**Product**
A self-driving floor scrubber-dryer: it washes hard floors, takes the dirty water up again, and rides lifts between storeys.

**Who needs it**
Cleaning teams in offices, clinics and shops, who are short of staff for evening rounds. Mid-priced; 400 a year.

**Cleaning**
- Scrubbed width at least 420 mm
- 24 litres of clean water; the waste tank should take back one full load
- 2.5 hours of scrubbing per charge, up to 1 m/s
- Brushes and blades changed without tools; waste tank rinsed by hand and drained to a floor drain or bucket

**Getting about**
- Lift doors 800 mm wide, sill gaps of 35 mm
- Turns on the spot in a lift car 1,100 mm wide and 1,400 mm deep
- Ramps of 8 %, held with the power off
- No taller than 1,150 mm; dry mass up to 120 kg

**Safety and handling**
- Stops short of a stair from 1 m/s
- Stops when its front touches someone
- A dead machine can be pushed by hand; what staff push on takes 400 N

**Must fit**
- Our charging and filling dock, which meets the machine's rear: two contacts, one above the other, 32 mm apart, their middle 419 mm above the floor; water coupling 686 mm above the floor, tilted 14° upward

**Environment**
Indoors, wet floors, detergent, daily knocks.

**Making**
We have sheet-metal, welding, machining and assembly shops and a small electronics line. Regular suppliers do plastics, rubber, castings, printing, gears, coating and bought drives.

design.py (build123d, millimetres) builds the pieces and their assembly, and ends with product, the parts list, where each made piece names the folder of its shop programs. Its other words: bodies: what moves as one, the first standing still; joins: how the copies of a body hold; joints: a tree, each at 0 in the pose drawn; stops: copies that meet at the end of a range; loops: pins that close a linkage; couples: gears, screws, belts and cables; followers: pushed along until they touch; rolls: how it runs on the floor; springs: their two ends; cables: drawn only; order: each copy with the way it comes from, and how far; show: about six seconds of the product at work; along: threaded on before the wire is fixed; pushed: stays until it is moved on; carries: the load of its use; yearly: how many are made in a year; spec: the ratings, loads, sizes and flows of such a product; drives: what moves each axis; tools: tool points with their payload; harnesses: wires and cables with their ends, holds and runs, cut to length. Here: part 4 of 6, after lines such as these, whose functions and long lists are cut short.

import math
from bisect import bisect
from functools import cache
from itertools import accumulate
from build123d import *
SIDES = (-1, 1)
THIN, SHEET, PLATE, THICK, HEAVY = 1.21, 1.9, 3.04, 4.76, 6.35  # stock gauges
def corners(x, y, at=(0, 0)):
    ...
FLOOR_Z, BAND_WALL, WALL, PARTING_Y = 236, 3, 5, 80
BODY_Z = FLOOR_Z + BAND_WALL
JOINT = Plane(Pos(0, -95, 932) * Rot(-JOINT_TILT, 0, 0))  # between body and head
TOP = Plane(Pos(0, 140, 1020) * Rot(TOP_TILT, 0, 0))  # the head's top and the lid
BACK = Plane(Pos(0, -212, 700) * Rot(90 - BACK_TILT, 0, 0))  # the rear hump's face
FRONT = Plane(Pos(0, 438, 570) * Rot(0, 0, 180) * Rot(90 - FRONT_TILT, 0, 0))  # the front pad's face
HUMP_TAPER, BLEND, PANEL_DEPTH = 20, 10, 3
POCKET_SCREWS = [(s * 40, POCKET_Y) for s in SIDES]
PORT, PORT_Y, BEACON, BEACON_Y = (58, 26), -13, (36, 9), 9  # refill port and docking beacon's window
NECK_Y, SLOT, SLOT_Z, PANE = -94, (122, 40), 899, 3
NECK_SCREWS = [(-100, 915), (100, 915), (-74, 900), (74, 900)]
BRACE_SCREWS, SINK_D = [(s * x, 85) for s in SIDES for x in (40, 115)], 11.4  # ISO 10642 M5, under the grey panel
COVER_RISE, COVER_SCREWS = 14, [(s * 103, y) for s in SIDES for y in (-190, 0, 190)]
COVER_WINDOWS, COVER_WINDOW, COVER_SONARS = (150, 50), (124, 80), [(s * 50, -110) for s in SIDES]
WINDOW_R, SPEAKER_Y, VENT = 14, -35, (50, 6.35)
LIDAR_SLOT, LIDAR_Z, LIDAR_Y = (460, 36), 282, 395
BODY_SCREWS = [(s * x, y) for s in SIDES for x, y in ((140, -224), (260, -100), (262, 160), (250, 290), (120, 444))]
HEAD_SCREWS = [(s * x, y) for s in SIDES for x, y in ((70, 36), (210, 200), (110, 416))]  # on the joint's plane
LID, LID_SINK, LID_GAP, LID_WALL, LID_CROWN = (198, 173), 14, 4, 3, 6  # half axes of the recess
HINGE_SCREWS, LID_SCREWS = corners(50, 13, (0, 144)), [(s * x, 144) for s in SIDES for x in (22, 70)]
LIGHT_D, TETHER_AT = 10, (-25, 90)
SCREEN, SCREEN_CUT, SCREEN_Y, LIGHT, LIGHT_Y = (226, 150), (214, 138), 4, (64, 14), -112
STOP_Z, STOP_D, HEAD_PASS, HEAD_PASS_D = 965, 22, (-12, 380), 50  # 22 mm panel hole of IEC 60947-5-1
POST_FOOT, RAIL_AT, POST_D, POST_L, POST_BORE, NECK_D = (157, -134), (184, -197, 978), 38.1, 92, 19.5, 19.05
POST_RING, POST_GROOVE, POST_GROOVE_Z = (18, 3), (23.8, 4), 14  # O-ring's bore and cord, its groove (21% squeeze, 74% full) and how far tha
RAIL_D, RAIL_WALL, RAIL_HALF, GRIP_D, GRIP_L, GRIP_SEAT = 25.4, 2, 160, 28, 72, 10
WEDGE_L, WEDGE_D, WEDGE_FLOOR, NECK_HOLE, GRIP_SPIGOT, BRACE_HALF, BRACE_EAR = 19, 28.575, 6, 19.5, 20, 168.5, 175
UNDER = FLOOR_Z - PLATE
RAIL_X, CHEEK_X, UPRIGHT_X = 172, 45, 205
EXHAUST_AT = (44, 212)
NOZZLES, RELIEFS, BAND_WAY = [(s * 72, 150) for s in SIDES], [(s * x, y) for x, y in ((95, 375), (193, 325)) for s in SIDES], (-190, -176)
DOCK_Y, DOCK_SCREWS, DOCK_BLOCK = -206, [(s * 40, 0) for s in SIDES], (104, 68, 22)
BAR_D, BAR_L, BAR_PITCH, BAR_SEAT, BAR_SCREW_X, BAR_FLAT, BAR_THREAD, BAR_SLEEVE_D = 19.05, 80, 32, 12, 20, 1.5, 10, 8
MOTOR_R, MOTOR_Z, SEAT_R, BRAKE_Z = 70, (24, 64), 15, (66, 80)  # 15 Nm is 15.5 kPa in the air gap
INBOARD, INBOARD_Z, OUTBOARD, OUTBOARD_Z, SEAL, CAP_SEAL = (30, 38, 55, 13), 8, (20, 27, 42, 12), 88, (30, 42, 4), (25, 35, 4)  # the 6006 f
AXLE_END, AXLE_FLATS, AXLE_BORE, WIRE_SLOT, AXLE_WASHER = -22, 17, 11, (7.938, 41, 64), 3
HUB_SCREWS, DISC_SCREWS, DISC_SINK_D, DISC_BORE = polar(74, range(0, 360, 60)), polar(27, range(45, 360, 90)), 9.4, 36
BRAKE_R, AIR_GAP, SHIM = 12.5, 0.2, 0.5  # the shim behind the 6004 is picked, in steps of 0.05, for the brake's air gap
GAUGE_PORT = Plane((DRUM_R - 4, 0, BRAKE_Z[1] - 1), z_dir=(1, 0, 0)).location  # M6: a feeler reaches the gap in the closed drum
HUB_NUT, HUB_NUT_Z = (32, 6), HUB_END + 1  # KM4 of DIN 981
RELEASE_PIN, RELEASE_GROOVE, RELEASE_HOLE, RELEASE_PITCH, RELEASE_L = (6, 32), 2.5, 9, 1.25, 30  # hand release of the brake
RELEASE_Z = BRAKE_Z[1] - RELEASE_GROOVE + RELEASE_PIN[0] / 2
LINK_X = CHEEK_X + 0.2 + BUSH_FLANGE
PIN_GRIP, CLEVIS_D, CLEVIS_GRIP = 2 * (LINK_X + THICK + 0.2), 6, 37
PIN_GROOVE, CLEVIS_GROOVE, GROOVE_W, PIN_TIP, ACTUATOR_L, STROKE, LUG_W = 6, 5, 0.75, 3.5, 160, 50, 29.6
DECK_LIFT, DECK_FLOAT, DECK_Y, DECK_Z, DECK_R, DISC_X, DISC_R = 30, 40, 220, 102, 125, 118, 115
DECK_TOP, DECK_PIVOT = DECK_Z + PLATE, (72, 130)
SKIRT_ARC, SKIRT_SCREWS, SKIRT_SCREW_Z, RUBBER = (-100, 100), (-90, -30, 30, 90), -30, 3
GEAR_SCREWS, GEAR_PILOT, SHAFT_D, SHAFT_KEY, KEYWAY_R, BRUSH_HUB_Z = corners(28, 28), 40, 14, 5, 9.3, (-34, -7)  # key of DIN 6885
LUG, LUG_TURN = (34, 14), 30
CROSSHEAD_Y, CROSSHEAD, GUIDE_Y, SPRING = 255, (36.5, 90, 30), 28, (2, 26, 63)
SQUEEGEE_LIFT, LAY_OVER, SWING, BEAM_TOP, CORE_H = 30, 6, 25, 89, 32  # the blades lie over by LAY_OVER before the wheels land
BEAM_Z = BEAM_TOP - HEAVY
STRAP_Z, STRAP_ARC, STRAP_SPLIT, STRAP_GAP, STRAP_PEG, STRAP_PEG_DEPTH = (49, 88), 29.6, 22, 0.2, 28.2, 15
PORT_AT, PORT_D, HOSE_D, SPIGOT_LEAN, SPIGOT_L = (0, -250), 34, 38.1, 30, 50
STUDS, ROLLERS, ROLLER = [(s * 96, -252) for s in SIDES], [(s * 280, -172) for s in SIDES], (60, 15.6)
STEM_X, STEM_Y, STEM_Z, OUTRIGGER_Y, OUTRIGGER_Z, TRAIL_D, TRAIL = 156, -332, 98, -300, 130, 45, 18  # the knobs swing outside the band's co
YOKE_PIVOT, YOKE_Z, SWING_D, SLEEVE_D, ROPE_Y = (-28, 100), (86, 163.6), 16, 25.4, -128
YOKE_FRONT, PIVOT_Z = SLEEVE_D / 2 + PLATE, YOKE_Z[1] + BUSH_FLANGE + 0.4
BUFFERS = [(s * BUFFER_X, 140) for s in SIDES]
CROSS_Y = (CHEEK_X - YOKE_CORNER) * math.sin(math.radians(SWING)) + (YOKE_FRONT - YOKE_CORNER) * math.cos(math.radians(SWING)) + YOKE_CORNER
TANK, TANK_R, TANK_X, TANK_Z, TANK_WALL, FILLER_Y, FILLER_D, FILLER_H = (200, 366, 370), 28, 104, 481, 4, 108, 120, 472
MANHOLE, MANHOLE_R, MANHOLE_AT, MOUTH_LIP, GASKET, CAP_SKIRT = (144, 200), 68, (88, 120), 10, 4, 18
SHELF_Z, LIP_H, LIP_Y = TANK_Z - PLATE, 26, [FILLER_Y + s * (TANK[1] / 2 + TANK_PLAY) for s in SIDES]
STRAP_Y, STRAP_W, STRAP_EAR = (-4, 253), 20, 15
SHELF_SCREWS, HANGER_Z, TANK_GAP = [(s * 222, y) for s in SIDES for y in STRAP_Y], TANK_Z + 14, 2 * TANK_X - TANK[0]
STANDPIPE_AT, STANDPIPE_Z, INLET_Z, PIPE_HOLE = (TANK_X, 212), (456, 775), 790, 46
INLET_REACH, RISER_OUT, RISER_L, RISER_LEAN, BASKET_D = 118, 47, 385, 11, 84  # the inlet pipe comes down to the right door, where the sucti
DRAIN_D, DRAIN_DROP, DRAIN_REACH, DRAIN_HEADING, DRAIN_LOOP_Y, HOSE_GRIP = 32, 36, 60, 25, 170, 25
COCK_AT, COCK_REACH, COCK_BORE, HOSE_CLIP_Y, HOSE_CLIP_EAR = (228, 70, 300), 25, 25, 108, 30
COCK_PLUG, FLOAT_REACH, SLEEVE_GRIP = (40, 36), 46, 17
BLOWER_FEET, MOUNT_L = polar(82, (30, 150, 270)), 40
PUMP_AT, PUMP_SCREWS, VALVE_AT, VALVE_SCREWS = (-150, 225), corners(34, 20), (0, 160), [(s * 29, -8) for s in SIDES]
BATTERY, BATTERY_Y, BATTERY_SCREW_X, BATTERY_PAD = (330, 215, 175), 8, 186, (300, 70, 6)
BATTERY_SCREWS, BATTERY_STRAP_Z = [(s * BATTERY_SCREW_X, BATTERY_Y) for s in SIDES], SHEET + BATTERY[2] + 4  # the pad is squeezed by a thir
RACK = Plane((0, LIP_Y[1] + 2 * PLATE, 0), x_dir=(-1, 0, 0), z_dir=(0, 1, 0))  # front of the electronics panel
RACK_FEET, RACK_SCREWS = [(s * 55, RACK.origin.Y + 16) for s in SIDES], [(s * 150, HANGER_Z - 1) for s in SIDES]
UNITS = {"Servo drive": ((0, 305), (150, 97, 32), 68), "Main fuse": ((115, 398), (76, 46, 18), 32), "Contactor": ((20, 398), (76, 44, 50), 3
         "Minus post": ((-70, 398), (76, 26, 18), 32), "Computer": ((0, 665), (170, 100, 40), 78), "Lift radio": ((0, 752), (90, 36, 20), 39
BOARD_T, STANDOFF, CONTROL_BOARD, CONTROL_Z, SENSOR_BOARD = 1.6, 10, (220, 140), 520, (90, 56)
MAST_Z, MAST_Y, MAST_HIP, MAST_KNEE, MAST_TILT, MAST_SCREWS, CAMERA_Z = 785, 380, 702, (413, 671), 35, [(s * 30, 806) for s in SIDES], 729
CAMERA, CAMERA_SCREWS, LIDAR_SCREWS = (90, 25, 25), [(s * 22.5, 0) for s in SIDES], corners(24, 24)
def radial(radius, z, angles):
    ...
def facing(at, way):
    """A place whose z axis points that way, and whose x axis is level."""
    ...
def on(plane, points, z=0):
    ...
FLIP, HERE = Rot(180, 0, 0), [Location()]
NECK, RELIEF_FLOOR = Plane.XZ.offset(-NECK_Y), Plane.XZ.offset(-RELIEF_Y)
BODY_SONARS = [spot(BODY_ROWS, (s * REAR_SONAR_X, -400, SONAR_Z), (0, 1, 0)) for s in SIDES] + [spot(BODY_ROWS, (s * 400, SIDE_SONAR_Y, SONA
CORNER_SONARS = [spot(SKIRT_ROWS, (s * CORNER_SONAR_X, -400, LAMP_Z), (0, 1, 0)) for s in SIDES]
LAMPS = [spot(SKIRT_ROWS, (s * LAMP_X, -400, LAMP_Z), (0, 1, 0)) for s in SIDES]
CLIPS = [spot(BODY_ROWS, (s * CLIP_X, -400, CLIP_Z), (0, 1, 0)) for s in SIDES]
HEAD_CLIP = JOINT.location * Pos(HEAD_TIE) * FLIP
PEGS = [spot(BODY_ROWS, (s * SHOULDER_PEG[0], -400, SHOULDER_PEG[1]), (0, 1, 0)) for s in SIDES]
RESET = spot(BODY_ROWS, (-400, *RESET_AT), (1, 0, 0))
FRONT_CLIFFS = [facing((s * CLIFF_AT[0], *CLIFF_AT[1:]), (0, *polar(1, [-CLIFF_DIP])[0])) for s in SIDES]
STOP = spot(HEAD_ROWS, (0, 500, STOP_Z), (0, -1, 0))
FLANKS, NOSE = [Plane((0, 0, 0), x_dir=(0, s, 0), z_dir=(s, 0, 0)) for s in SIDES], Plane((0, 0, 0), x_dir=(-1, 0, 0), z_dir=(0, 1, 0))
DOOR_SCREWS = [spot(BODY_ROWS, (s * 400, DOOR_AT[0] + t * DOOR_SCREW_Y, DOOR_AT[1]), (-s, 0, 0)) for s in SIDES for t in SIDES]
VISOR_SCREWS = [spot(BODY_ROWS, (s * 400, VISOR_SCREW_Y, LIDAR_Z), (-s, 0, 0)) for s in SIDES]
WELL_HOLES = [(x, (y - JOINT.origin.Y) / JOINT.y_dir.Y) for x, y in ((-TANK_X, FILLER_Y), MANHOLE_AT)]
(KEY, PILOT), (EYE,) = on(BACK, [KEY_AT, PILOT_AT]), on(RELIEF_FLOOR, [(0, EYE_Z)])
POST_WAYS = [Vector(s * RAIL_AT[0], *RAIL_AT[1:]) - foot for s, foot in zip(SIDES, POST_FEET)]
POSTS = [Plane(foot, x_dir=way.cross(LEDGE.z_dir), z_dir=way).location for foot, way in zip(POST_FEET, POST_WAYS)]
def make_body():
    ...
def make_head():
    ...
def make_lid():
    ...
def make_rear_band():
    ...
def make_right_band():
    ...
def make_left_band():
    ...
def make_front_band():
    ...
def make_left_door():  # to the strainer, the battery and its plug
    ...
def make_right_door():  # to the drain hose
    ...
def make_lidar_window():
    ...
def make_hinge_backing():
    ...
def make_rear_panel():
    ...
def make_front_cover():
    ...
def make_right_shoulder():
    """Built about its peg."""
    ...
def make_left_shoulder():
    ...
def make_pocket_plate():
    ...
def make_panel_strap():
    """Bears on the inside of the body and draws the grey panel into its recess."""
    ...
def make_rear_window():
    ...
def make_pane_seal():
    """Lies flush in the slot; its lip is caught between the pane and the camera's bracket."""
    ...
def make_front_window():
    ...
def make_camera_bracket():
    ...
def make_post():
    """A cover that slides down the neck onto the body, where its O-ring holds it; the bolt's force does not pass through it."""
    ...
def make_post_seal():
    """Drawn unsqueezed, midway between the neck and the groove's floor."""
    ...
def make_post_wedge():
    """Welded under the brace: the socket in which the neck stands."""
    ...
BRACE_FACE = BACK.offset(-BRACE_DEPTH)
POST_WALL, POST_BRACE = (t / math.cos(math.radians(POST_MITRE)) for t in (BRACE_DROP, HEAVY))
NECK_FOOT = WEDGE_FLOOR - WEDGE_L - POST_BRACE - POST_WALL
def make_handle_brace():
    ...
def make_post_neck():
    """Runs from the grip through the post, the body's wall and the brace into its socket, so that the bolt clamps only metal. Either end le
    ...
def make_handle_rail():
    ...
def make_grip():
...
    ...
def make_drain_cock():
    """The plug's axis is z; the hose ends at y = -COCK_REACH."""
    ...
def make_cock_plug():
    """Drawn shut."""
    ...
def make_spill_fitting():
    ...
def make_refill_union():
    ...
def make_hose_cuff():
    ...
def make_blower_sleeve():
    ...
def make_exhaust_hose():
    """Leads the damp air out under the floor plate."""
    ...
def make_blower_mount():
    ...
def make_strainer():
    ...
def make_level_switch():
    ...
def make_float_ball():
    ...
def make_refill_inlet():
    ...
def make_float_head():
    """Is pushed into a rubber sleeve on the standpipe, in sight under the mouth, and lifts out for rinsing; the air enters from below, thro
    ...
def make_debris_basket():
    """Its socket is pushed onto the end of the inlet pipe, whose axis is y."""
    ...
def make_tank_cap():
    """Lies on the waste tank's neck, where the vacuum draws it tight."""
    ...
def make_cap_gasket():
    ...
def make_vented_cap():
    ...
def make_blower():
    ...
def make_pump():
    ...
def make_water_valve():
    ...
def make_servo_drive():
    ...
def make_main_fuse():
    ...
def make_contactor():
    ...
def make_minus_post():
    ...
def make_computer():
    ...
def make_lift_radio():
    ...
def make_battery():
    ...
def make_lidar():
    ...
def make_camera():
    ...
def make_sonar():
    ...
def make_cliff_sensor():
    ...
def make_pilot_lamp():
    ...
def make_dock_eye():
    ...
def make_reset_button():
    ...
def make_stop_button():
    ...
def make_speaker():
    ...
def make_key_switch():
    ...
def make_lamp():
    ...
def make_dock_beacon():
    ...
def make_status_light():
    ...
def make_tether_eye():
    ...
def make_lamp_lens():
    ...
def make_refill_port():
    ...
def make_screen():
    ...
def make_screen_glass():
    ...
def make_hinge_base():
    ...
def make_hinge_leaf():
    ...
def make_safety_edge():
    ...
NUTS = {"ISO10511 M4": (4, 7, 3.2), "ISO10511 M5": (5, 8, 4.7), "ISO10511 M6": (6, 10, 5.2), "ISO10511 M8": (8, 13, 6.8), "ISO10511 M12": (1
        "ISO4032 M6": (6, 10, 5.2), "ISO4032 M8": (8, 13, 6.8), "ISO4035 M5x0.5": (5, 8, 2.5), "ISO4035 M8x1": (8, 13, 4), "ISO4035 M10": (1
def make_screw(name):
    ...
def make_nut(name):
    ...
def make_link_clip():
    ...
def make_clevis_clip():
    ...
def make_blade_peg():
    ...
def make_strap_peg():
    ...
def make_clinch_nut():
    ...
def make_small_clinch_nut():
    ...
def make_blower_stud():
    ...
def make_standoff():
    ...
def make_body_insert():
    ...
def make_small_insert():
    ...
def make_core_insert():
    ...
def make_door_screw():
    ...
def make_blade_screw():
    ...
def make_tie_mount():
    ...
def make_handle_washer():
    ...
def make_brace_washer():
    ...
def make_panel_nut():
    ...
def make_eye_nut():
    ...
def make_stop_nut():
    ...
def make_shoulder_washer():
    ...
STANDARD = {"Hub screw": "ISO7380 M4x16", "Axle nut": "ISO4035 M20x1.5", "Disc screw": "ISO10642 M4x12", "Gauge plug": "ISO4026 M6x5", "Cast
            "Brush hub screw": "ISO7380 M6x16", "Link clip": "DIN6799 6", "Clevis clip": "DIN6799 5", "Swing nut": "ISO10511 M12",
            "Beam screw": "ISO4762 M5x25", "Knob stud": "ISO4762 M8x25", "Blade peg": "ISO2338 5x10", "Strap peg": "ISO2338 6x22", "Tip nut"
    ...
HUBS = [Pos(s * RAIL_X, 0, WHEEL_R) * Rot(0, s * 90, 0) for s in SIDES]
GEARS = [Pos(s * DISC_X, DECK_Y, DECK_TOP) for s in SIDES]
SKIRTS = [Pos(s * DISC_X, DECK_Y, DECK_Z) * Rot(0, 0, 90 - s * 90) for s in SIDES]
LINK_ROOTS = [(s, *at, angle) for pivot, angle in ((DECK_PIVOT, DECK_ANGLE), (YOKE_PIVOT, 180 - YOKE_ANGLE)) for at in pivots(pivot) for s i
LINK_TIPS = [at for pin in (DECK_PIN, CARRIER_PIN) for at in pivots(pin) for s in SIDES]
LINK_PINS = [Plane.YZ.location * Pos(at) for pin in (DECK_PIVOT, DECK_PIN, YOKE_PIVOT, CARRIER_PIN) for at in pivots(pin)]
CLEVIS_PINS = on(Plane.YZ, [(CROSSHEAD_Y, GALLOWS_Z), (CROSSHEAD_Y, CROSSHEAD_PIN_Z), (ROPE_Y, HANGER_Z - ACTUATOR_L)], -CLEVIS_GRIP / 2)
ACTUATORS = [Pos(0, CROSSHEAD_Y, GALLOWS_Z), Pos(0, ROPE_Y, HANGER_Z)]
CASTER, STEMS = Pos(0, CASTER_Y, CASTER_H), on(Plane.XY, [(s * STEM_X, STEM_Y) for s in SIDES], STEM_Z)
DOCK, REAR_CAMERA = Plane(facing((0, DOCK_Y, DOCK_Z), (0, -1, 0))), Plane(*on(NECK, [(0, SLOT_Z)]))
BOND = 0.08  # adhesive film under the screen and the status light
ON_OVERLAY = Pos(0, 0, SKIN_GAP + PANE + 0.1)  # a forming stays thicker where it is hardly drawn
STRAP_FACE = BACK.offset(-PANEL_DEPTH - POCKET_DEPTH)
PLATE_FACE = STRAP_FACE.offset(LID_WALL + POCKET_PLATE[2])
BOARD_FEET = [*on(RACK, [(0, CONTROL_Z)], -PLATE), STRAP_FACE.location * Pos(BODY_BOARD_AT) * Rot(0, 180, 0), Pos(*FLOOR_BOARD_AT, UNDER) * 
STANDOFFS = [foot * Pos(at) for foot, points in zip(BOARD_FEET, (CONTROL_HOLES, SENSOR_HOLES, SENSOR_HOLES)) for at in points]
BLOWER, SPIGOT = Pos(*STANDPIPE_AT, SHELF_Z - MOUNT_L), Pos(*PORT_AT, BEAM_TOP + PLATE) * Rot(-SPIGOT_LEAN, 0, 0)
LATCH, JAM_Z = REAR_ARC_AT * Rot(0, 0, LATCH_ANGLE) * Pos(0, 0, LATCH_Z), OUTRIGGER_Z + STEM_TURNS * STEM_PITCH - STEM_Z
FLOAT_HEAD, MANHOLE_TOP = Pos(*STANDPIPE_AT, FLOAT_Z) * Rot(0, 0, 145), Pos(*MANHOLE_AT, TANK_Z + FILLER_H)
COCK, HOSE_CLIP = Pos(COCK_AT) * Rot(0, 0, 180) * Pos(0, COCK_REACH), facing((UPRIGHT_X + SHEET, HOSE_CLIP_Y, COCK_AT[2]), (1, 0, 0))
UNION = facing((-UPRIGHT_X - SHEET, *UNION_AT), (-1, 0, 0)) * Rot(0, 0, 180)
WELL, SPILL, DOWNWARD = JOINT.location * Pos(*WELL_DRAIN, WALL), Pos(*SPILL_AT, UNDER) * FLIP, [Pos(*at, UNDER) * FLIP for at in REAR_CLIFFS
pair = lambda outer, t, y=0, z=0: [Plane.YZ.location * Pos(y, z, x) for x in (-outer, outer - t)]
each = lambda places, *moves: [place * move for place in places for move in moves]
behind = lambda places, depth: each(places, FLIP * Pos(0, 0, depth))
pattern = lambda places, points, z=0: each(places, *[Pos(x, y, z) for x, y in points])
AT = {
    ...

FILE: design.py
    "Axle key": each(HUBS, *AXLE_KEYS), "Hub nut": each(HUBS, Pos(0, 0, HUB_NUT_Z)), "Gauge plug": each(HUBS, GAUGE_PORT),
    **dict.fromkeys(("Inboard inner ring", "Inboard outer ring"), each(HUBS, Pos(0, 0, INBOARD_Z))),
    **dict.fromkeys(("Outboard inner ring", "Outboard outer ring"), each(HUBS, Pos(0, 0, OUTBOARD_Z))),
    "Disc screw": each(pattern(HUBS, DISC_SCREWS, BRAKE_Z[1] + AIR_GAP + 0.22), FLIP), "Hub screw": each(pattern(HUBS, HUB_SCREWS, INBOARD_Z - SEAL[2]), FLIP), "Axle washer": behind(HUBS, HEAVY), "Axle nut": behind(HUBS, HEAVY + AXLE_WASHER),
    "Release pin": each(HUBS, Pos(-RELEASE_PIN[1] / 2, 0, RELEASE_Z) * Rot(0, 90, 0)), "Release knob": each(HUBS, Pos(0, 0, RELEASE_Z + RELEASE_PIN[0] / 2 + RELEASE_PITCH)),

    "Link": [Plane.YZ.location * Pos(y, z, s * (LINK_X + THICK / 2) - THICK / 2) * Rot(0, 0, angle) for s, y, z, angle in LINK_ROOTS],
    "Link bush": [facing((s * LINK_X, *at), (s, 0, 0)) for (s, y, z, _), tip in zip(LINK_ROOTS, LINK_TIPS) for at in ((y, z), tip)],
    "Link pin": LINK_PINS, "Link clip": each(LINK_PINS, Pos(0, 0, PIN_GRIP / 2), FLIP * Pos(0, 0, PIN_GRIP / 2)), "Clevis pin": CLEVIS_PINS, "Clevis clip": each(CLEVIS_PINS, Pos(0, 0, CLEVIS_GRIP) * Rot(0, 0, 180)),

    "Actuator case": ACTUATORS, "Actuator rod": ACTUATORS, "Rope fork": [ACTUATORS[1] * Pos(0, 0, -ACTUATOR_L)], "Rope stop": [Pos(0, ROPE_Y, BEAM_TOP), *on(JOINT, [TETHER_AT])],

    "Deck plate": [Pos(0, DECK_Y, DECK_Z)], "Deck cheek": pair(CHEEK_X, THICK), "Deck rim": SKIRTS, "Skirt": SKIRTS, "Skirt strip": SKIRTS,
    "Skirt screw": each(SKIRTS, *radial(DECK_R, SKIRT_SCREW_Z, SKIRT_SCREWS)), "Gearmotor": GEARS, "Gearmotor shaft": GEARS,
    "Gearmotor screw": each(pattern(GEARS, GEAR_SCREWS, -PLATE), FLIP), "Brush hub": GEARS, "Drive plate": each(GEARS, Pos(0, 0, BRUSH_HUB_Z[0] - PLATE)),
    "Brush hub screw": each(GEARS, Pos(0, 0, BRUSH_HUB_Z[0] - PLATE) * FLIP), "Brush": [gear * Pos(0, 0, BRUSH_HUB_Z[0] - PLATE) * Rot(0, 0, -s * LUG_TURN) for s, gear in zip(SIDES, GEARS)],
    "Crosshead": [Pos(0, CROSSHEAD_Y, DECK_TOP + DECK_FLOAT)], "Deck spring": on(Plane.XY, GUIDES, DECK_TOP), "Guide screw": on(Plane.XY, GUIDES, DECK_TOP), "Nozzle": on(Plane.XY, NOZZLES, DECK_TOP),
    "Guide nut": behind(on(Plane.XY, GUIDES, DECK_TOP), PLATE),

    "Yoke": HERE, "Yoke sleeve": HERE, "Swing bush": [Pos(0, 0, YOKE_Z[0]), Pos(0, 0, YOKE_Z[1]) * FLIP], "Swing pin": [Pos(0, 0, PIVOT_Z) * FLIP], "Swing nut": [Pos(0, 0, PIVOT_Z + THICK)],
    "Swing buffer": on(Plane.XZ, BUFFERS, -CROSS_Y), "Small nut": behind(on(Plane.XZ, BUFFERS, -CROSS_Y), PLATE) + behind(on(NECK, NECK_SCREWS), WALL + SHEET) + behind([HOSE_CLIP * Pos(0, HOSE_CLIP_EAR)], SHEET),
    "Carrier plate": [Pos(0, 0, BEAM_TOP)], "Carrier cheek": pair(CHEEK_X, THICK), "Spigot": [SPIGOT],
    "Squeegee beam": [Pos(0, 0, BEAM_Z)], "Beam wall": [FRONT_ARC_AT], "Front blade": [FRONT_ARC_AT], "Inner plate": HERE, "Blade peg": each(CORE_PEGS, Pos(0, 0, -7.2)),
    "Core insert": CORE_INSERTS, "Blade screw": each(CORE_INSERTS, Pos(0, 0, RUBBER + PLATE + 0.03)),
    **dict.fromkeys(("Rear blade", "Long strap", "Short strap"), [REAR_ARC_AT]), "Strap peg": each(STRAP_PEGS, Pos(0, 0, 0.5 - STRAP_PEG_DEPTH)),
    **dict.fromkeys(("Latch", "Latch lever", "Latch loop", "Latch keeper"), [LATCH]),
    "Beam screw": on(Plane.XY, CORE_SCREWS[:2], BEAM_TOP) + on(Plane.XY, CORE_SCREWS[2:], BEAM_TOP + THICK), "Knob stud": each(on(Plane.XY, STUDS, BEAM_Z), FLIP),
    "Outrigger": [Pos(s * STEM_X, 0) for s in SIDES], "Trail stem": STEMS, "Trail fork": STEMS, "Trail wheel": each(STEMS, Pos(0, -TRAIL, SQUEEGEE_LIFT + LAY_OVER + TRAIL_D / 2 - STEM_Z) * Rot(0, 90, 0)),
    "Stem nut": each(STEMS, Pos(0, 0, JAM_Z)), "Lock knob": each(STEMS, Pos(0, 0, OUTRIGGER_Z - THICK - STEM_Z) * FLIP),
    "Knob": on(Plane.XY, STUDS, BEAM_TOP + PLATE) + each(STEMS, Pos(0, 0, JAM_Z + 6.8)),  # the outer two are jammed against their nuts, and turn the stems
    "End roller": on(Plane.XY, ROLLERS, BEAM_TOP + 0.2), "Roller screw": on(Plane.XY, ROLLERS, BEAM_TOP),

    "Shelf": [Pos(0, 0, SHELF_Z)], "Actuator ear": pair(LUG_W / 2 + PLATE, PLATE, ROPE_Y, HANGER_Z), "Shelf screw": on(Plane.XY, SHELF_SCREWS, TANK_Z + THIN),
    "Hanger bolt": [facing((LUG_W / 2 + PLATE, ROPE_Y, HANGER_Z), (1, 0, 0))], "Hanger nut": [facing((-LUG_W / 2 - PLATE, ROPE_Y, HANGER_Z), (-1, 0, 0))],
    "Clean tank": TANKS[:1], "Waste tank": TANKS[1:], "Tank pad": on(Plane.YZ, [(FILLER_Y, TANK_Z + TANK[2] / 2)], -TANK_GAP / 2),
    "Tank strap": [Pos(0, y, TANK_Z) for y in STRAP_Y], "Tank chock": [Pos(TANK_X, STRAP_Y[1] - 2, TANK_Z)], "Vented cap": [TANKS[0] * Pos(0, 0, FILLER_H)],
    "Cap gasket": [MANHOLE_TOP], "Tank cap": [MANHOLE_TOP * Pos(0, 0, GASKET)], "Debris basket": [Pos(TANK_X, TANK_REAR.origin.Y + INLET_REACH + BASKET_D / 2 - 7, INLET_Z)],
    "Pipe seal": PIPES, "Tank seal": NIPPLES[:3], "Switch seal": NIPPLES[3:], "Standpipe": [Pos(STANDPIPE_AT)], "Inlet elbow": [RISER], "Riser clip": [RISER_CLIP], "Exhaust hose": [Pos(EXHAUST_AT)],
    "Blower stud": each(pattern([BLOWER], BLOWER_FEET, MOUNT_L + PLATE), FLIP),
    "Float head": [FLOAT_HEAD], "Float ball": [FLOAT_HEAD * Pos(0, FLOAT_REACH, -51.8)],
    "Hose cuff": [SPIGOT * Pos(0, 0, SPIGOT_L), RISER * Pos(0, -RISER_L, RISER_OUT) * Rot(90, 0, 0)],
    "Blower": [BLOWER], "Blower mount": pattern([BLOWER], BLOWER_FEET), "Blower screw": each(pattern([BLOWER], BLOWER_FEET, -4), FLIP), "Blower sleeve": [BLOWER, Pos(*STANDPIPE_AT, STANDPIPE_Z[1] - SLEEVE_GRIP)],
    **dict.fromkeys(("Drain outlet", "Drain seal", "Drain elbow"), [DRAIN]), "Drain hose": HERE, "Drain cock": [COCK], "Cock plug": [COCK], "Hose clip": [HOSE_CLIP],
    "Hose clamp": [DRAIN * Pos(0, HOSE_GRIP / 2 - DRAIN_REACH, DRAIN_DROP) * Rot(90, 0, 90), COCK * Pos(0, -COCK_REACH - HOSE_GRIP / 2) * Rot(90, 0, 0)],
    "Strainer": NIPPLES[:1], "Refill union": [UNION], "Spill fitting": [WELL, SPILL], "Neck seal": on(JOINT, WELL_HOLES[:1], WALL), "Manhole seal": on(JOINT, WELL_HOLES[1:], WALL),
    "Refill inlet": NIPPLES[1:2], "Level switch": NIPPLES[2:4], "Pump": [Pos(*PUMP_AT, FLOOR_Z)], "Water valve": [Pos(*VALVE_AT, FLOOR_Z)],
    "Pump screw": pattern([Pos(PUMP_AT)], PUMP_SCREWS, FLOOR_Z + 3) + pattern([Pos(VALVE_AT)], VALVE_SCREWS, FLOOR_Z + 3),

    "Battery": [Pos(0, BATTERY_Y, FLOOR_Z + SHEET)], "Battery strap": [Pos(0, BATTERY_Y, FLOOR_Z)], "Battery screw": on(Plane.XY, BATTERY_SCREWS, FLOOR_Z + SHEET),
    "Battery pad": [Pos(0, BATTERY_Y, FLOOR_Z + BATTERY_STRAP_Z - BATTERY_PAD[2])],
    "Electronics panel": [RACK.location], "Panel screw": on(Plane.XY, RACK_FEET, FLOOR_Z + PLATE) + on(RACK, RACK_SCREWS),
    **{name: on(RACK, [unit[0]]) for name, unit in UNITS.items()}, "Unit screw": on(RACK, UNIT_SCREWS, 3),
    "Standoff": STANDOFFS, "Control board": [BOARD_FEET[0] * Pos(0, 0, STANDOFF)], "Sensor board": each(BOARD_FEET[1:], Pos(0, 0, STANDOFF)), "Board screw": each(STANDOFFS, Pos(0, 0, STANDOFF + BOARD_T)),
    "Camera mast": HERE, "Mast screw": on(RACK, MAST_SCREWS, SHEET), "Camera": FRONT_CAMERAS + [REAR_CAMERA.offset(-PANE - CAMERA[2]).location],
    "Lidar": [Pos(0, LIDAR_Y, FLOOR_Z)], "Lidar screw": pattern([Pos(0, LIDAR_Y)], LIDAR_SCREWS, FLOOR_Z + 3),
    "Dock block": [DOCK.location], "Dock bar": on(DOCK, [(0, s * BAR_PITCH / 2) for s in SIDES], BAR_SEAT + BAR_D / 2 - BAR_FLAT), "Dock screw": each(on(DOCK, DOCK_SCREWS, -PLATE), FLIP),
    "Bar sleeve": on(DOCK, corners(BAR_SCREW_X, BAR_PITCH / 2)), "Bar screw": each(on(DOCK, corners(BAR_SCREW_X, BAR_PITCH / 2)), FLIP),

    **dict.fromkeys(("Body", "Rear band", "Left band", "Right band", "Front band", "Safety edge"), HERE), "Head": [JOINT.location], **dict.fromkeys(("Lamp", "Lamp lens"), each(LAMPS, Pos(0, 0, 0.1))),
    "Sonar": BODY_SONARS + CORNER_SONARS + on(FRONT, COVER_SONARS, COVER_RISE), "Key switch": [KEY], "Pilot lamp": [PILOT], "Dock eye": [EYE], "Reset button": [RESET], "Stop button": [STOP],
    "Body insert": each(on(Plane.XY, BODY_SCREWS, BODY_Z), FLIP), "Body screw": each(on(Plane.XY, BODY_SCREWS, UNDER), FLIP),
    "Left door": [FLANKS[0].location], "Right door": [FLANKS[1].location], "Door screw": each(DOOR_SCREWS, ON_OVERLAY), "Lidar window": [NOSE.location],
    "Small insert": on(FRONT, COVER_SCREWS) + each(DOOR_SCREWS + VISOR_SCREWS, Pos(0, 0, -0.08)) + each(on(JOINT, HEAD_SCREWS), FLIP), "Head screw": each(on(JOINT, HEAD_SCREWS, -WALL), FLIP),
    "Left shoulder": PEGS[:1], "Right shoulder": PEGS[1:], "Shoulder washer": each(PEGS, FLIP * Pos(0, 0, WALL + 0.2)), "Shoulder screw": each(PEGS, FLIP * Pos(0, 0, WALL + 1)),
    "Tie mount": each([*CLIPS, HEAD_CLIP], FLIP * Pos(0, 0, WALL + 0.06)), "Mount screw": each([*CLIPS, HEAD_CLIP], Pos(0, 0, 0.02)) + [HOSE_CLIP * Pos(0, HOSE_CLIP_EAR, 2)] + behind([RISER_CLIP], PLATE),
    "Rear panel": [BACK.offset(LID_WALL - PANEL_DEPTH).location], "Pocket plate": [STRAP_FACE.offset(LID_WALL).location], "Panel strap": [BACK.location],
    "Pocket screw": each(on(STRAP_FACE, POCKET_SCREWS, -SHEET), FLIP), "Refill port": on(PLATE_FACE, [(0, PORT_Y)]), "Dock beacon": on(PLATE_FACE, [(0, BEACON_Y)]),
    **dict.fromkeys(("Rear window", "Pane seal", "Camera bracket"), [REAR_CAMERA.location]), "Neck screw": on(NECK, NECK_SCREWS),
    "Post": POSTS, "Post seal": each(POSTS, Pos(0, 0, POST_L - POST_GROOVE_Z + POST_GROOVE[1] / 2)), "Post neck": each(POSTS, Pos(0, 0, NECK_FOOT)), "Post wedge": each(POSTS, Pos(0, 0, -POST_WALL - POST_BRACE)),
    "Handle washer": behind(POSTS, POST_WALL + POST_BRACE + WEDGE_L), "Handle bolt": behind(POSTS, POST_WALL + POST_BRACE + WEDGE_L + 2),
    "Handle brace": [BRACE_FACE.location], "Brace screw": on(BACK, BRACE_SCREWS, -PANEL_DEPTH - 0.1), "Brace washer": on(BRACE_FACE, BRACE_SCREWS), "Brace nut": behind(on(BRACE_FACE, BRACE_SCREWS), HEAVY),
    "Panel nut": behind([KEY, RESET], WALL + 0.02) + behind(BODY_SONARS, WALL + 0.08) + behind(CORNER_SONARS, BAND_WALL + 0.52) + behind(LAMPS, BAND_WALL + 0.15)  # on curved walls, their rims bear
    + behind(on(FRONT, COVER_SONARS, COVER_RISE), LID_WALL) + behind([*DOWNWARD, SPILL], PLATE) + behind([UNION], SHEET) + behind([WELL], WALL) + behind(FRONT_CLIFFS, SHEET),
    "Stop nut": behind([STOP], WALL + 0.2) + behind(on(STRAP_FACE, [(0, PORT_Y)]), SHEET), "Beacon nut": behind(on(STRAP_FACE, [(0, BEACON_Y)]), SHEET),
    "Eye nut": behind([EYE], WALL), "Pilot nut": behind([PILOT], WALL), "Cable collar": on(JOINT, [HEAD_PASS], WALL),
    "Handle rail": [facing((0, *RAIL_AT[1:]), (1, 0, 0))],
    "Grip": [Plane((s * RAIL_HALF, *RAIL_AT[1:]), x_dir=Vector(s, 0, 0).cross(way), z_dir=(s, 0, 0)).location for s, way in zip(SIDES, POST_WAYS)],
    **dict.fromkeys(("Lid", "Hinge base", "Hinge leaf"), [TOP.location]), "Hinge backing": [TOP.offset(-LID_SINK - WALL - PLATE).location],
    "Hinge screw": on(TOP, HINGE_SCREWS, 2 - LID_SINK), "Lid screw": on(TOP, LID_SCREWS),
    **dict.fromkeys(("Screen", "Screen glass"), on(TOP, [(0, SCREEN_Y)], LID_CROWN + BOND)), "Status light": on(TOP, [(0, LIGHT_Y)], LID_CROWN + BOND),
    **{name: behind(on(TOP, [(0, LIGHT_Y)], LID_CROWN), LID_WALL + depth) for name, depth in (("Tether eye", 0), ("Light nut", 1.5))},
    "Front cover": [FRONT.location], "Cover screw": on(FRONT, COVER_SCREWS, LID_WALL) + each(VISOR_SCREWS, ON_OVERLAY),
    "Front window": on(FRONT, [(0, y) for y in COVER_WINDOWS], COVER_RISE - LID_WALL),
    "Speaker": [FRONT.location * Pos(0, SPEAKER_Y, COVER_RISE - LID_WALL) * FLIP],
}
AT["Camera screw"] = each(pattern(AT["Camera"], CAMERA_SCREWS, -SHEET), FLIP)


def placed(name, piece=None):
    """The copies of a piece; screws and nuts are built to their standard."""
    piece = piece or (make_nut(name) if STANDARD[name] in NUTS else make_screw(name))
    return [place * piece for place in AT[name]]


if __name__ == "__main__":
    assembly = Compound(children=[
        *placed("Floor plate", make_floor_plate()),  # Floor plate
        *placed("Side rail", make_side_rail()),  # Side rail
        *placed("Cross member", make_cross_member()),  # Cross member
        *placed("Link hanger", make_link_hanger()),  # Link hanger
        *placed("Pivot bracket", make_pivot_bracket()),  # Pivot bracket
        *placed("Caster bracket", make_caster_bracket()),  # Caster bracket
        *placed("Gallows", make_gallows()),  # Gallows
        *placed("Left upright", make_left_upright()),  # Left upright
        *placed("Right upright", make_right_upright()),  # Right upright
        *placed("Battery tray", make_battery_tray()),  # Battery tray
        *placed("Dock bracket", make_dock_bracket()),  # Dock bracket
        *placed("Clinch nut", make_clinch_nut()),  # Clinch nut
        *placed("Small clinch nut", make_small_clinch_nut()),  # Small clinch nut
        *placed("Grommet", make_grommet()),  # Grommet
        *placed("Strain relief", make_strain_relief()),  # Strain relief
        *placed("Caster plate", make_caster_plate()),  # Caster plate
        *placed("Caster fork", make_caster_fork()),  # Caster fork
        *placed("Caster wheel", make_caster_wheel()),  # Caster wheel
        *placed("Caster screw"),  # Caster screw
        *placed("Caster nut"),  # Caster nut
        *placed("Caster gusset", make_caster_gusset()),  # Caster gusset
        *placed("Bumper bar", make_bumper_bar()),  # Bumper bar
        *placed("Cliff bracket", make_cliff_bracket()),  # Cliff bracket
        *placed("Tip wheel", make_tip_wheel()),  # Tip wheel
        *placed("Tip axle", make_tip_axle()),  # Tip axle
        *placed("Tip nut"),  # Tip nut
        *placed("Cliff sensor", make_cliff_sensor()),  # Cliff sensor
        *placed("Axle", make_axle()),  # Axle
        *placed("Axle key", make_axle_key()),  # Axle key
        *placed("Stator", make_stator()),  # Stator
        *placed("Rotor", make_rotor()),  # Rotor
        *placed("Brake", make_brake()),  # Brake
        *placed("Brake disc", make_brake_disc()),  # Brake disc
        *placed("Encoder ring", make_encoder_ring()),  # Encoder ring
        *placed("Hub seal", make_hub_seal()),  # Hub seal
        *placed("Hub drum", make_hub_drum()),  # Hub drum
        *placed("Hub cover", make_hub_cover()),  # Hub cover
        *placed("Tyre", make_tyre()),  # Tyre
        *placed("Inboard inner ring", make_inboard_inner_ring()),  # Inboard inner ring
        *placed("Inboard outer ring", make_inboard_outer_ring()),  # Inboard outer ring
        *placed("Outboard inner ring", make_outboard_inner_ring()),  # Outboard inner ring
        *placed("Outboard outer ring", make_outboard_outer_ring()),  # Outboard outer ring
        *placed("Disc screw"),  # Disc screw
        *placed("Hub shim", make_hub_shim()),  # Hub shim
        *placed("Seal sleeve", make_seal_sleeve()),  # Seal sleeve
        *placed("Hub nut", make_hub_nut()),  # Hub nut
        *placed("Gauge plug", make_gauge_plug()),  # Gauge plug
        *placed("Hub screw"),  # Hub screw
        *placed("Axle nut"),  # Axle nut
        *placed("Axle washer", make_axle_washer()),  # Axle washer
        *placed("Cap seal", make_cap_seal()),  # Cap seal
        *placed("Release pin", make_release_pin()),  # Release pin
        *placed("Release knob", make_release_knob()),  # Release knob
        *placed("Link", make_link()),  # Link
        *placed("Link bush", make_link_bush()),  # Link bush
        *placed("Link pin", make_link_pin()),  # Link pin
        *placed("Link clip", make_link_clip()),  # Link clip
        *placed("Clevis pin", make_clevis_pin()),  # Clevis pin
        *placed("Clevis clip", make_clevis_clip()),  # Clevis clip
        *placed("Actuator case", make_actuator_case()),  # Actuator case
        *placed("Actuator rod", make_actuator_rod()),  # Actuator rod
        *placed("Rope fork", make_rope_fork()),  # Rope fork
        *placed("Rope stop", make_rope_stop()),  # Rope stop
        *placed("Deck plate", make_deck_plate()),  # Deck plate
        *placed("Deck cheek", make_deck_cheek()),  # Deck cheek
        *placed("Deck rim", make_deck_rim()),  # Deck rim
        *placed("Skirt", make_skirt()),  # Skirt
        *placed("Skirt strip", make_skirt_strip()),  # Skirt strip
        *placed("Skirt screw", make_skirt_screw()),  # Skirt screw
        *placed("Gearmotor", make_gearmotor()),  # Gearmotor
        *placed("Gearmotor shaft", make_gearmotor_shaft()),  # Gearmotor shaft
        *placed("Gearmotor screw"),  # Gearmotor screw
        *placed("Brush hub", make_brush_hub()),  # Brush hub
        *placed("Drive plate", make_drive_plate()),  # Drive plate
        *placed("Brush hub screw"),  # Brush hub screw
        *placed("Brush", make_brush()),  # Brush
        *placed("Crosshead", make_crosshead()),  # Crosshead
        *placed("Deck spring", make_deck_spring()),  # Deck spring
        *placed("Guide screw", make_guide_screw()),  # Guide screw
        *placed("Nozzle", make_nozzle()),  # Nozzle
        *placed("Guide nut"),  # Guide nut
        *placed("Yoke", make_yoke()),  # Yoke
        *placed("Yoke sleeve", make_yoke_sleeve()),  # Yoke sleeve
        *placed("Swing bush", make_swing_bush()),  # Swing bush
        *placed("Swing pin", make_swing_pin()),  # Swing pin
        *placed("Swing nut"),  # Swing nut
        *placed("Swing buffer", make_swing_buffer()),  # Swing buffer
        *placed("Small nut"),  # Small nut
        *placed("Carrier plate", make_carrier_plate()),  # Carrier plate
        *placed("Carrier cheek", make_carrier_cheek()),  # Carrier cheek
        *placed("Spigot", make_spigot()),  # Spigot
        *placed("Squeegee beam", make_squeegee_beam()),  # Squeegee beam
        *placed("Beam wall", make_beam_wall()),  # Beam wall
        *placed("Front blade", make_front_blade()),  # Front blade
        *placed("Inner plate", make_inner_plate()),  # Inner plate
        *placed("Blade peg", make_blade_peg()),  # Blade peg
        *placed("Core insert", make_core_insert()),  # Core insert
        *placed("Blade screw", make_blade_screw()),  # Blade screw
        *placed("Rear blade", make_rear_blade()),  # Rear blade
        *placed("Long strap", make_long_strap()),  # Long strap
        *placed("Short strap", make_short_strap()),  # Short strap
        *placed("Latch", make_latch()),  # Latch
        *placed("Latch lever", make_latch_lever()),  # Latch lever
        *placed("Latch loop", make_latch_loop()),  # Latch loop
        *placed("Latch keeper", make_latch_keeper()),  # Latch keeper
        *placed("Strap peg", make_strap_peg()),  # Strap peg
        *placed("Beam screw"),  # Beam screw
        *placed("Knob stud"),  # Knob stud
        *placed("Outrigger", make_outrigger()),  # Outrigger
        *placed("Trail stem", make_trail_stem()),  # Trail stem
        *placed("Trail fork", make_trail_fork()),  # Trail fork
        *placed("Trail wheel", make_trail_wheel()),  # Trail wheel
        *placed("Stem nut"),  # Stem nut
        *placed("Knob", make_knob()),  # Knob
        *placed("Lock knob", make_lock_knob()),  # Lock knob
        *placed("End roller", make_end_roller()),  # End roller
        *placed("Roller screw", make_roller_screw()),  # Roller screw
        *placed("Shelf", make_shelf()),  # Shelf
        *placed("Actuator ear", make_actuator_ear()),  # Actuator ear
        *placed("Shelf screw"),  # Shelf screw
        *placed("Hanger bolt"),  # Hanger bolt
        *placed("Hanger nut"),  # Hanger nut
        *placed("Clean tank", make_clean_tank()),  # Clean tank
        *placed("Waste tank", make_waste_tank()),  # Waste tank
        *placed("Tank pad", make_tank_pad()),  # Tank pad
        *placed("Tank chock", make_tank_chock()),  # Tank chock
        *placed("Tank strap", make_tank_strap()),  # Tank strap
        *placed("Vented cap", make_vented_cap()),  # Vented cap
        *placed("Tank cap", make_tank_cap()),  # Tank cap
        *placed("Cap gasket", make_cap_gasket()),  # Cap gasket
        *placed("Debris basket", make_debris_basket()),  # Debris basket
        *placed("Pipe seal", make_pipe_seal()),  # Pipe seal
        *placed("Tank seal", make_tank_seal()),  # Tank seal
        *placed("Switch seal", make_switch_seal()),  # Switch seal
        *placed("Drain seal", make_drain_seal()),  # Drain seal
        *placed("Neck seal", make_neck_seal()),  # Neck seal
        *placed("Manhole seal", make_manhole_seal()),  # Manhole seal
        *placed("Standpipe", make_standpipe()),  # Standpipe
        *placed("Inlet elbow", make_inlet_elbow()),  # Inlet elbow
        *placed("Riser clip", make_riser_clip()),  # Riser clip
        *placed("Exhaust hose", make_exhaust_hose()),  # Exhaust hose
        *placed("Blower stud", make_blower_stud()),  # Blower stud

        *placed("Float head", make_float_head()),  # Float head
        *placed("Float ball", make_float_ball()),  # Float ball
        *placed("Hose cuff", make_hose_cuff()),  # Hose cuff
        *placed("Blower", make_blower()),  # Blower
        *placed("Blower mount", make_blower_mount()),  # Blower mount
        *placed("Blower screw"),  # Blower screw
        *placed("Blower sleeve", make_blower_sleeve()),  # Blower sleeve
        *placed("Drain hose", make_drain_hose()),  # Drain hose
        *placed("Drain elbow", make_drain_elbow()),  # Drain elbow
        *placed("Drain outlet", make_drain_outlet()),  # Drain outlet
        *placed("Drain cock", make_drain_cock()),  # Drain cock
        *placed("Cock plug", make_cock_plug()),  # Cock plug
        *placed("Hose clamp", make_hose_clamp()),  # Hose clamp
        *placed("Hose clip", make_hose_clip()),  # Hose clip
        *placed("Strainer", make_strainer()),  # Strainer
        *placed("Refill inlet", make_refill_inlet()),  # Refill inlet
        *placed("Refill union", make_refill_union()),  # Refill union
        *placed("Spill fitting", make_spill_fitting()),  # Spill fitting
        *placed("Level switch", make_level_switch()),  # Level switch
        *placed("Pump", make_pump()),  # Pump
        *placed("Water valve", make_water_valve()),  # Water valve
        *placed("Pump screw"),  # Pump screw
        *placed("Battery", make_battery()),  # Battery
        *placed("Battery strap", make_battery_strap()),  # Battery strap
        *placed("Battery screw"),  # Battery screw
        *placed("Battery pad", make_battery_pad()),  # Battery pad
        *placed("Electronics panel", make_electronics_panel()),  # Electronics panel
        *placed("Panel screw"),  # Panel screw
        *placed("Servo drive", make_servo_drive()),  # Servo drive
        *placed("Main fuse", make_main_fuse()),  # Main fuse
        *placed("Contactor", make_contactor()),  # Contactor
        *placed("Minus post", make_minus_post()),  # Minus post
        *placed("Computer", make_computer()),  # Computer
        *placed("Lift radio", make_lift_radio()),  # Lift radio
        *placed("Unit screw"),  # Unit screw
        *placed("Standoff", make_standoff()),  # Standoff
        *placed("Control board", make_control_board()),  # Control board
        *placed("Sensor board", make_sensor_board()),  # Sensor board
        *placed("Board screw"),  # Board screw
        *placed("Camera mast", make_camera_mast()),  # Camera mast
        *placed("Mast screw"),  # Mast screw
        *placed("Camera", make_camera()),  # Camera
        *placed("Lidar", make_lidar()),  # Lidar
        *placed("Lidar screw"),  # Lidar screw
        *placed("Dock block", make_dock_block()),  # Dock block
        *placed("Dock bar", make_dock_bar()),  # Dock bar
        *placed("Dock screw"),  # Dock screw
        *placed("Bar sleeve", make_bar_sleeve()),  # Bar sleeve
        *placed("Bar screw"),  # Bar screw
        *placed("Body", make_body()),  # Body
        *placed("Rear band", make_rear_band()),  # Rear band
        *placed("Left band", make_left_band()),  # Left band
        *placed("Right band", make_right_band()),  # Right band
        *placed("Front band", make_front_band()),  # Front band
        *placed("Left door", make_left_door()),  # Left door
        *placed("Right door", make_right_door()),  # Right door
        *placed("Door screw", make_door_screw()),  # Door screw
        *placed("Lidar window", make_lidar_window()),  # Lidar window
        *placed("Safety edge", make_safety_edge()),  # Safety edge
        *placed("Head", make_head()),  # Head
        *placed("Lamp", make_lamp()),  # Lamp
        *placed("Lamp lens", make_lamp_lens()),  # Lamp lens
        *placed("Sonar", make_sonar()),  # Sonar
        *placed("Key switch", make_key_switch()),  # Key switch
        *placed("Pilot lamp", make_pilot_lamp()),  # Pilot lamp
        *placed("Dock eye", make_dock_eye()),  # Dock eye
        *placed("Reset button", make_reset_button()),  # Reset button
        *placed("Stop button", make_stop_button()),  # Stop button
        *placed("Body insert", make_body_insert()),  # Body insert
        *placed("Body screw"),  # Body screw
        *placed("Small insert", make_small_insert()),  # Small insert
        *placed("Head screw"),  # Head screw
        *placed("Left shoulder", make_left_shoulder()),  # Left shoulder
        *placed("Right shoulder", make_right_shoulder()),  # Right shoulder
        *placed("Shoulder washer", make_shoulder_washer()),  # Shoulder washer
        *placed("Shoulder screw"),  # Shoulder screw
        *placed("Tie mount", make_tie_mount()),  # Tie mount
        *placed("Mount screw"),  # Mount screw
        *placed("Rear panel", make_rear_panel()),  # Rear panel
        *placed("Pocket plate", make_pocket_plate()),  # Pocket plate
        *placed("Panel strap", make_panel_strap()),  # Panel strap
        *placed("Pocket screw"),  # Pocket screw
        *placed("Refill port", make_refill_port()),  # Refill port
        *placed("Dock beacon", make_dock_beacon()),  # Dock beacon
        *placed("Rear window", make_rear_window()),  # Rear window
        *placed("Pane seal", make_pane_seal()),  # Pane seal
        *placed("Camera bracket", make_camera_bracket()),  # Camera bracket
        *placed("Neck screw"),  # Neck screw
        *placed("Post", make_post()),  # Post
        *placed("Post seal", make_post_seal()),  # Post seal
        *placed("Post neck", make_post_neck()),  # Post neck
        *placed("Post wedge", make_post_wedge()),  # Post wedge
        *placed("Handle washer", make_handle_washer()),  # Handle washer
        *placed("Handle bolt"),  # Handle bolt
        *placed("Handle brace", make_handle_brace()),  # Handle brace
        *placed("Brace screw"),  # Brace screw
        *placed("Brace washer", make_brace_washer()),  # Brace washer
        *placed("Brace nut"),  # Brace nut
        *placed("Panel nut", make_panel_nut()),  # Panel nut
        *placed("Stop nut", make_stop_nut()),  # Stop nut
        *placed("Beacon nut"),  # Beacon nut
        *placed("Eye nut", make_eye_nut()),  # Eye nut
        *placed("Pilot nut"),  # Pilot nut
        *placed("Cable collar", make_cable_collar()),  # Cable collar
        *placed("Handle rail", make_handle_rail()),  # Handle rail
        *placed("Grip", make_grip()),  # Grip
        *placed("Lid", make_lid()),  # Lid
        *placed("Hinge base", make_hinge_base()),  # Hinge base
        *placed("Hinge leaf", make_hinge_leaf()),  # Hinge leaf
        *placed("Hinge backing", make_hinge_backing()),  # Hinge backing
        *placed("Hinge screw"),  # Hinge screw
        *placed("Lid screw"),  # Lid screw
        *placed("Screen", make_screen()),  # Screen
        *placed("Screen glass", make_screen_glass()),  # Screen glass
        *placed("Status light", make_status_light()),  # Status light
        *placed("Tether eye", make_tether_eye()),  # Tether eye
        *placed("Light nut"),  # Light nut
        *placed("Front cover", make_front_cover()),  # Front cover
        *placed("Cover screw"),  # Cover screw
        *placed("Front window", make_front_window()),  # Front window
        *placed("Speaker", make_speaker()),  # Speaker
        *placed("Camera screw"),  # Camera screw
    ])


# ---------------------------------------------------------------- the product

def copies(name, which=None):
    """The names of a piece's copies; which counts from 1."""
    return [f"{name}-{k}" for k in which or range(1, len(AT[name]) + 1)]


def all_of(*names):
    return [copy for name in names for copy in copies(name)]


def share(k, *names, parts=2):
    """The copies that belong to the k-th of several like assemblies."""
    return [copy for name in names for n in [len(AT[name]) // parts] for copy in copies(name)[(k - 1) * n:k * n]]


def place_of(copy):
    name, _, k = copy.rpartition("-")
    return AT[name][int(k) - 1]


def xyz(vector):
    return [round(v, 4) + 0 for v in vector]


def point(copy, *local):
    return xyz((place_of(copy) * Pos(*local)).position)


def way(copy, *local):
    return xyz((place_of(copy) * Pos(*local)).position - place_of(copy).position)


def made(material, finish, *names, **more):
    return {name: {"folder": name.lower().replace(" ", "_"), "material": material, "finish": finish, **more} for name in names}


def bought(what, finish, material, **grams):
    return {name.replace("_", " "): {"bought": what, "finish": finish, "material": material, "grams": mass} for name, mass in grams.items()}


def thread(d, places, z0, z1, male=False, pitch=None):
    places = [p if isinstance(p, Location) else Pos(p) for p in places]
    return [{"male": male, "d": d, "pitch": pitch or {3: 0.5, 4: 0.7, 5: 0.8, 6: 1, 8: 1.25, 10: 1.5, 12: 1.75}[d], "from": xyz((p * Pos(0, 0, z0)).position), "to": xyz((p * Pos(0, 0, z1)).position)} for p in places]


WHITE, GREY, BLACK, DARK, STEEL, ALLOY = "#e4e8ea plastic", "#76818f plastic", "black plastic", "#23272e paint", "stainless steel", "aluminium"
PIECES = {
    **made("mild steel S235", DARK, "Floor plate", "Side rail", "Cross member", "Link hanger", "Pivot bracket", "Caster bracket", "Gallows", "Left upright", "Right upright", "Battery tray",
           "Dock bracket", "Caster gusset", "Bumper bar", "Cliff bracket", "Carrier plate", "Carrier cheek", "Spigot"),
    **made("stainless steel 304", STEEL, "Deck plate", "Deck cheek", "Deck rim", "Skirt strip", "Brush hub", "Drive plate", "Link", "Yoke", "Yoke sleeve", "Long strap", "Short strap",
           "Outrigger", "Battery strap", "Panel strap", "Camera bracket", "Camera mast", "Hinge backing"),
    **made("stainless steel 17-4 PH", STEEL, "Axle"), **made("stainless steel 303", STEEL, "Seal sleeve", "Link pin"), **made("steel C45", "steel", "Brake disc"),
    **made("aluminium 5052-H32", ALLOY, "Shelf", "Actuator ear", "Electronics panel", "Handle brace"), **made("aluminium 5052-H32", DARK, "Squeegee beam", "Beam wall"),
    **made("aluminium 6061-T6", ALLOY, "Hub drum", "Hub cover", "Post wedge"), **made("aluminium 6061-T6", "#76818f paint", "Handle rail", "Grip"), **made("aluminium 6061-T6", "black paint", "Post neck"),
    **made("copper", "copper", "Dock bar"), **made("FR4", "green", "Control board", "Sensor board"), **made("stainless steel 304", STEEL, "Deck spring"),
    **made("HDPE", WHITE, "Body", "Clean tank"), **made("HDPE", GREY, "Head", "Waste tank", "Inner plate"), **made("PVC", GREY, "Standpipe"),
    **made("ABS", GREY, "Lid", "Rear panel", "Front cover", "Tank cap"), **made("ABS", "#66738a plastic", "Rear band", "Left band", "Right band", "Front band"),
    **made("acetal (POM)", WHITE, "Pocket plate", "Post", "Crosshead"), **made("acetal (POM)", BLACK, "Dock block", "End roller"),
    **made("PA12", BLACK, "Left shoulder", "Right shoulder"), **made("acrylic", BLACK, "Rear window", "Front window", "Lidar window"), **made("ABS", WHITE, "Left door", "Right door"),
    **made("rubber NR", "#d9736a rubber", "Rear blade", "Front blade"), **made("rubber NR", "grey rubber", "Tyre"), **made("rubber EPDM", "black rubber", "Skirt", "Tank chock"), **made("foam", "black", "Tank pad", "Battery pad", "Cap gasket"),
    **{name: {"bought": what, **({} if what.startswith(("BEARING", "CLINCH", "STANDOFF", "STUD")) else {"material": STEEL, "finish": STEEL})} for name, what in STANDARD.items()},
    **bought("parallel key DIN 6885 A 8 x 7 x 18", "zinc steel", "steel", Axle_key=7), **bought("swaged fork for 3 rope", STEEL, STEEL, Rope_fork=55), **bought("swaged stop for 3 rope", STEEL, STEEL, Rope_stop=5),
    **bought("frameless hub servo stator 124 x 40, 24 V 200 W, with Hall sensors, encoder head and flying leads", "copper", "steel", Stator=2900),
    **bought("magnet ring 140 x 40 for a frameless hub servo", "blackened steel", "steel", Rotor=945), **bought("magnetic encoder ring 72 x 64, 1400 lines", "black", "steel", Encoder_ring=25),
    **bought("spring-applied brake 120, 24 V 12 W, 15 Nm, with lined armature, release microswitch and flying leads", "blackened steel", "steel", Brake=950), **bought("shaft seal 30 x 42 x 4", "black rubber", "rubber NBR", Hub_seal=5),
    **bought("shaft seal 25 x 35 x 4", "black rubber", "rubber NBR", Cap_seal=4), **bought("hardened dowel ISO 8734 6 x 32", "blackened steel", "steel", Release_pin=7),
    **bought("shim ring 20 x 26, picked from 0.2 to 0.8", "steel", "steel", Hub_shim=1), **bought("slotted nut KM4, M20 x 1, with locking patch", STEEL, STEEL, Hub_nut=21),
    **bought("star knob 40 with stud M8 x 30 and locking patch", BLACK, STEEL, Release_knob=26), **bought("wedge-locking washer pair M20", STEEL, STEEL, Axle_washer=9),
    **bought("sealed ball bearing 6006-2RS, 30 x 55 x 13", "steel", "steel", Inboard_inner_ring=40, Inboard_outer_ring=76), **bought("tinned brass spacer 8 x 5.3 x 12", "nickel", "brass", Bar_sleeve=3),
    **bought("plain-bore wheel 50 x 20, bore 12, 100 kg", BLACK, "PA6", Tip_wheel=40), **bought("shoulder screw ISO 7379 12 x 20 M10", STEEL, STEEL, Tip_axle=44),
    **bought("flanged knurled insert M6 for an 8 hole", "brass", "brass", Body_insert=2.5), **bought("flanged knurled insert M5 for a 6.4 hole", "brass", "brass", Small_insert=1.5),
    **bought("knurled thumb screw DIN 653 M5 x 10", STEEL, STEEL, Door_screw=11), **bought("knurled thumb screw DIN 653 M5 x 16", STEEL, STEEL, Blade_screw=12),
    **bought("knurled insert M5 x 9.5 for a 6.4 hole", "brass", "brass", Core_insert=1.2), **bought("infrared time-of-flight cliff sensor 16, range 600, 5 V 0.1 W", BLACK, "ABS", Cliff_sensor=9),
    **bought("swivel caster 100, polyurethane tread, 120 kg", "zinc steel", "steel", Caster_plate=330, Caster_fork=380),
    **bought("swivel caster 100, polyurethane tread, 120 kg", GREY, "PA6", Caster_wheel=210),
    **bought("swivel caster 45 with M8 stem", STEEL, STEEL, Trail_stem=40, Trail_fork=55), **bought("swivel caster 45 with M8 stem", "#c9cbc4 plastic", "PA6", Trail_wheel=22),
    **bought("flanged polymer bush 8 x 10 x 5.5", "#d8c860 plastic", "PA6", Link_bush=0.3), **bought("flanged polymer bush 16 x 18 x 12", "#d8c860 plastic", "PA6", Swing_bush=1.2),
    **bought("linear actuator 24 V 24 W, 500 N, 50 stroke, self-locking, with end switches", ALLOY, ALLOY, Actuator_case=680, Actuator_rod=90),
    **bought("right-angle gear motor 24 V 150 W, 15:1, 200 rpm, sealed", "#3a3d42 paint", ALLOY, Gearmotor=2500),
    **bought("right-angle gear motor 24 V 150 W, 15:1, 200 rpm, sealed", STEEL, STEEL, Gearmotor_shaft=120),
    **bought("disc brush 230, three-lug bayonet with retaining spring, polypropylene bristles", "#2b5fa8 plastic", "PP", Brush=680),
    **bought("shoulder screw ISO 7379 8 x 70 M6", STEEL, STEEL, Guide_screw=35), **bought("shoulder screw ISO 7379 8 x 16 M6", STEEL, STEEL, Roller_screw=14), **bought("shoulder screw 5 x 5 M4", STEEL, STEEL, Skirt_screw=3),
    **bought("shoulder screw ISO 7379 16 x 80 M12", STEEL, STEEL, Swing_pin=175), **bought("grooved clevis pin 6 x 37", STEEL, STEEL, Clevis_pin=10),
    **bought("push-in fitting M6 for 4 tube", "nickel", "brass", Nozzle=9), **bought("polyurethane buffer 15 x 15 M4, 90 Shore A", "black rubber", "rubber PU", Swing_buffer=6),
    **bought("toggle latch 85 with sprung loop, weld-on", STEEL, STEEL, Latch=10, Latch_lever=18, Latch_loop=5), **bought("keeper for a toggle latch, weld-on", STEEL, STEEL, Latch_keeper=8),
    **bought("star knob 50, M8 through", "#f2601e plastic", "PA6", Knob=22), **bought("star knob 32, M8 through", "#f2601e plastic", "PA6", Lock_knob=9),
    **bought("grommet 25", "black rubber", "rubber EPDM", Grommet=2), **bought("split strain relief bush 25", BLACK, "TPE", Strain_relief=4), **bought("tank seal for 38 pipe", "black rubber", "rubber EPDM", Pipe_seal=7),
    **bought("tank seal for 20 fitting", "black rubber", "rubber EPDM", Tank_seal=4), **bought("slit cable sealing plug 50, two bores", "black rubber", "rubber EPDM", Cable_collar=50),
    **bought("O-ring 18 x 3", "black rubber", "rubber EPDM", Post_seal=0.5), **bought("glazing seal for a 3 pane in a 5 wall, ring of 290", "black rubber", "rubber EPDM", Pane_seal=5),
    **bought("hose 30 x 38", "black rubber", "rubber EPDM", Exhaust_hose=70), **bought("push-on cap 120, vented", "#2b5fa8 rubber", "TPE", Vented_cap=85),
    **bought("suction elbow 38 with legs of 165 and 385", GREY, "PVC", Inlet_elbow=165), **bought("pipe clip 38 on a post, M4", BLACK, "PA6", Riser_clip=10), **bought("suction hose cuff 38", "black rubber", "TPE", Hose_cuff=25), **bought("coupling sleeve 38", "black rubber", "rubber EPDM", Blower_sleeve=22),
    **bought("float shut-off 38 with cage and air screen", WHITE, "PVC", Float_head=45, Float_ball=4), **bought("debris basket 84 with socket for 38 pipe", "#e0b020 plastic", "PP", Debris_basket=45),
    **bought("polyester strap 20 x 1250 with cam buckle and screw-on end plates, 1 kN", "black", "fabric", Tank_strap=75), **bought("bypass suction blower 24 V 200 W", "zinc steel", ALLOY, Blower=1500),
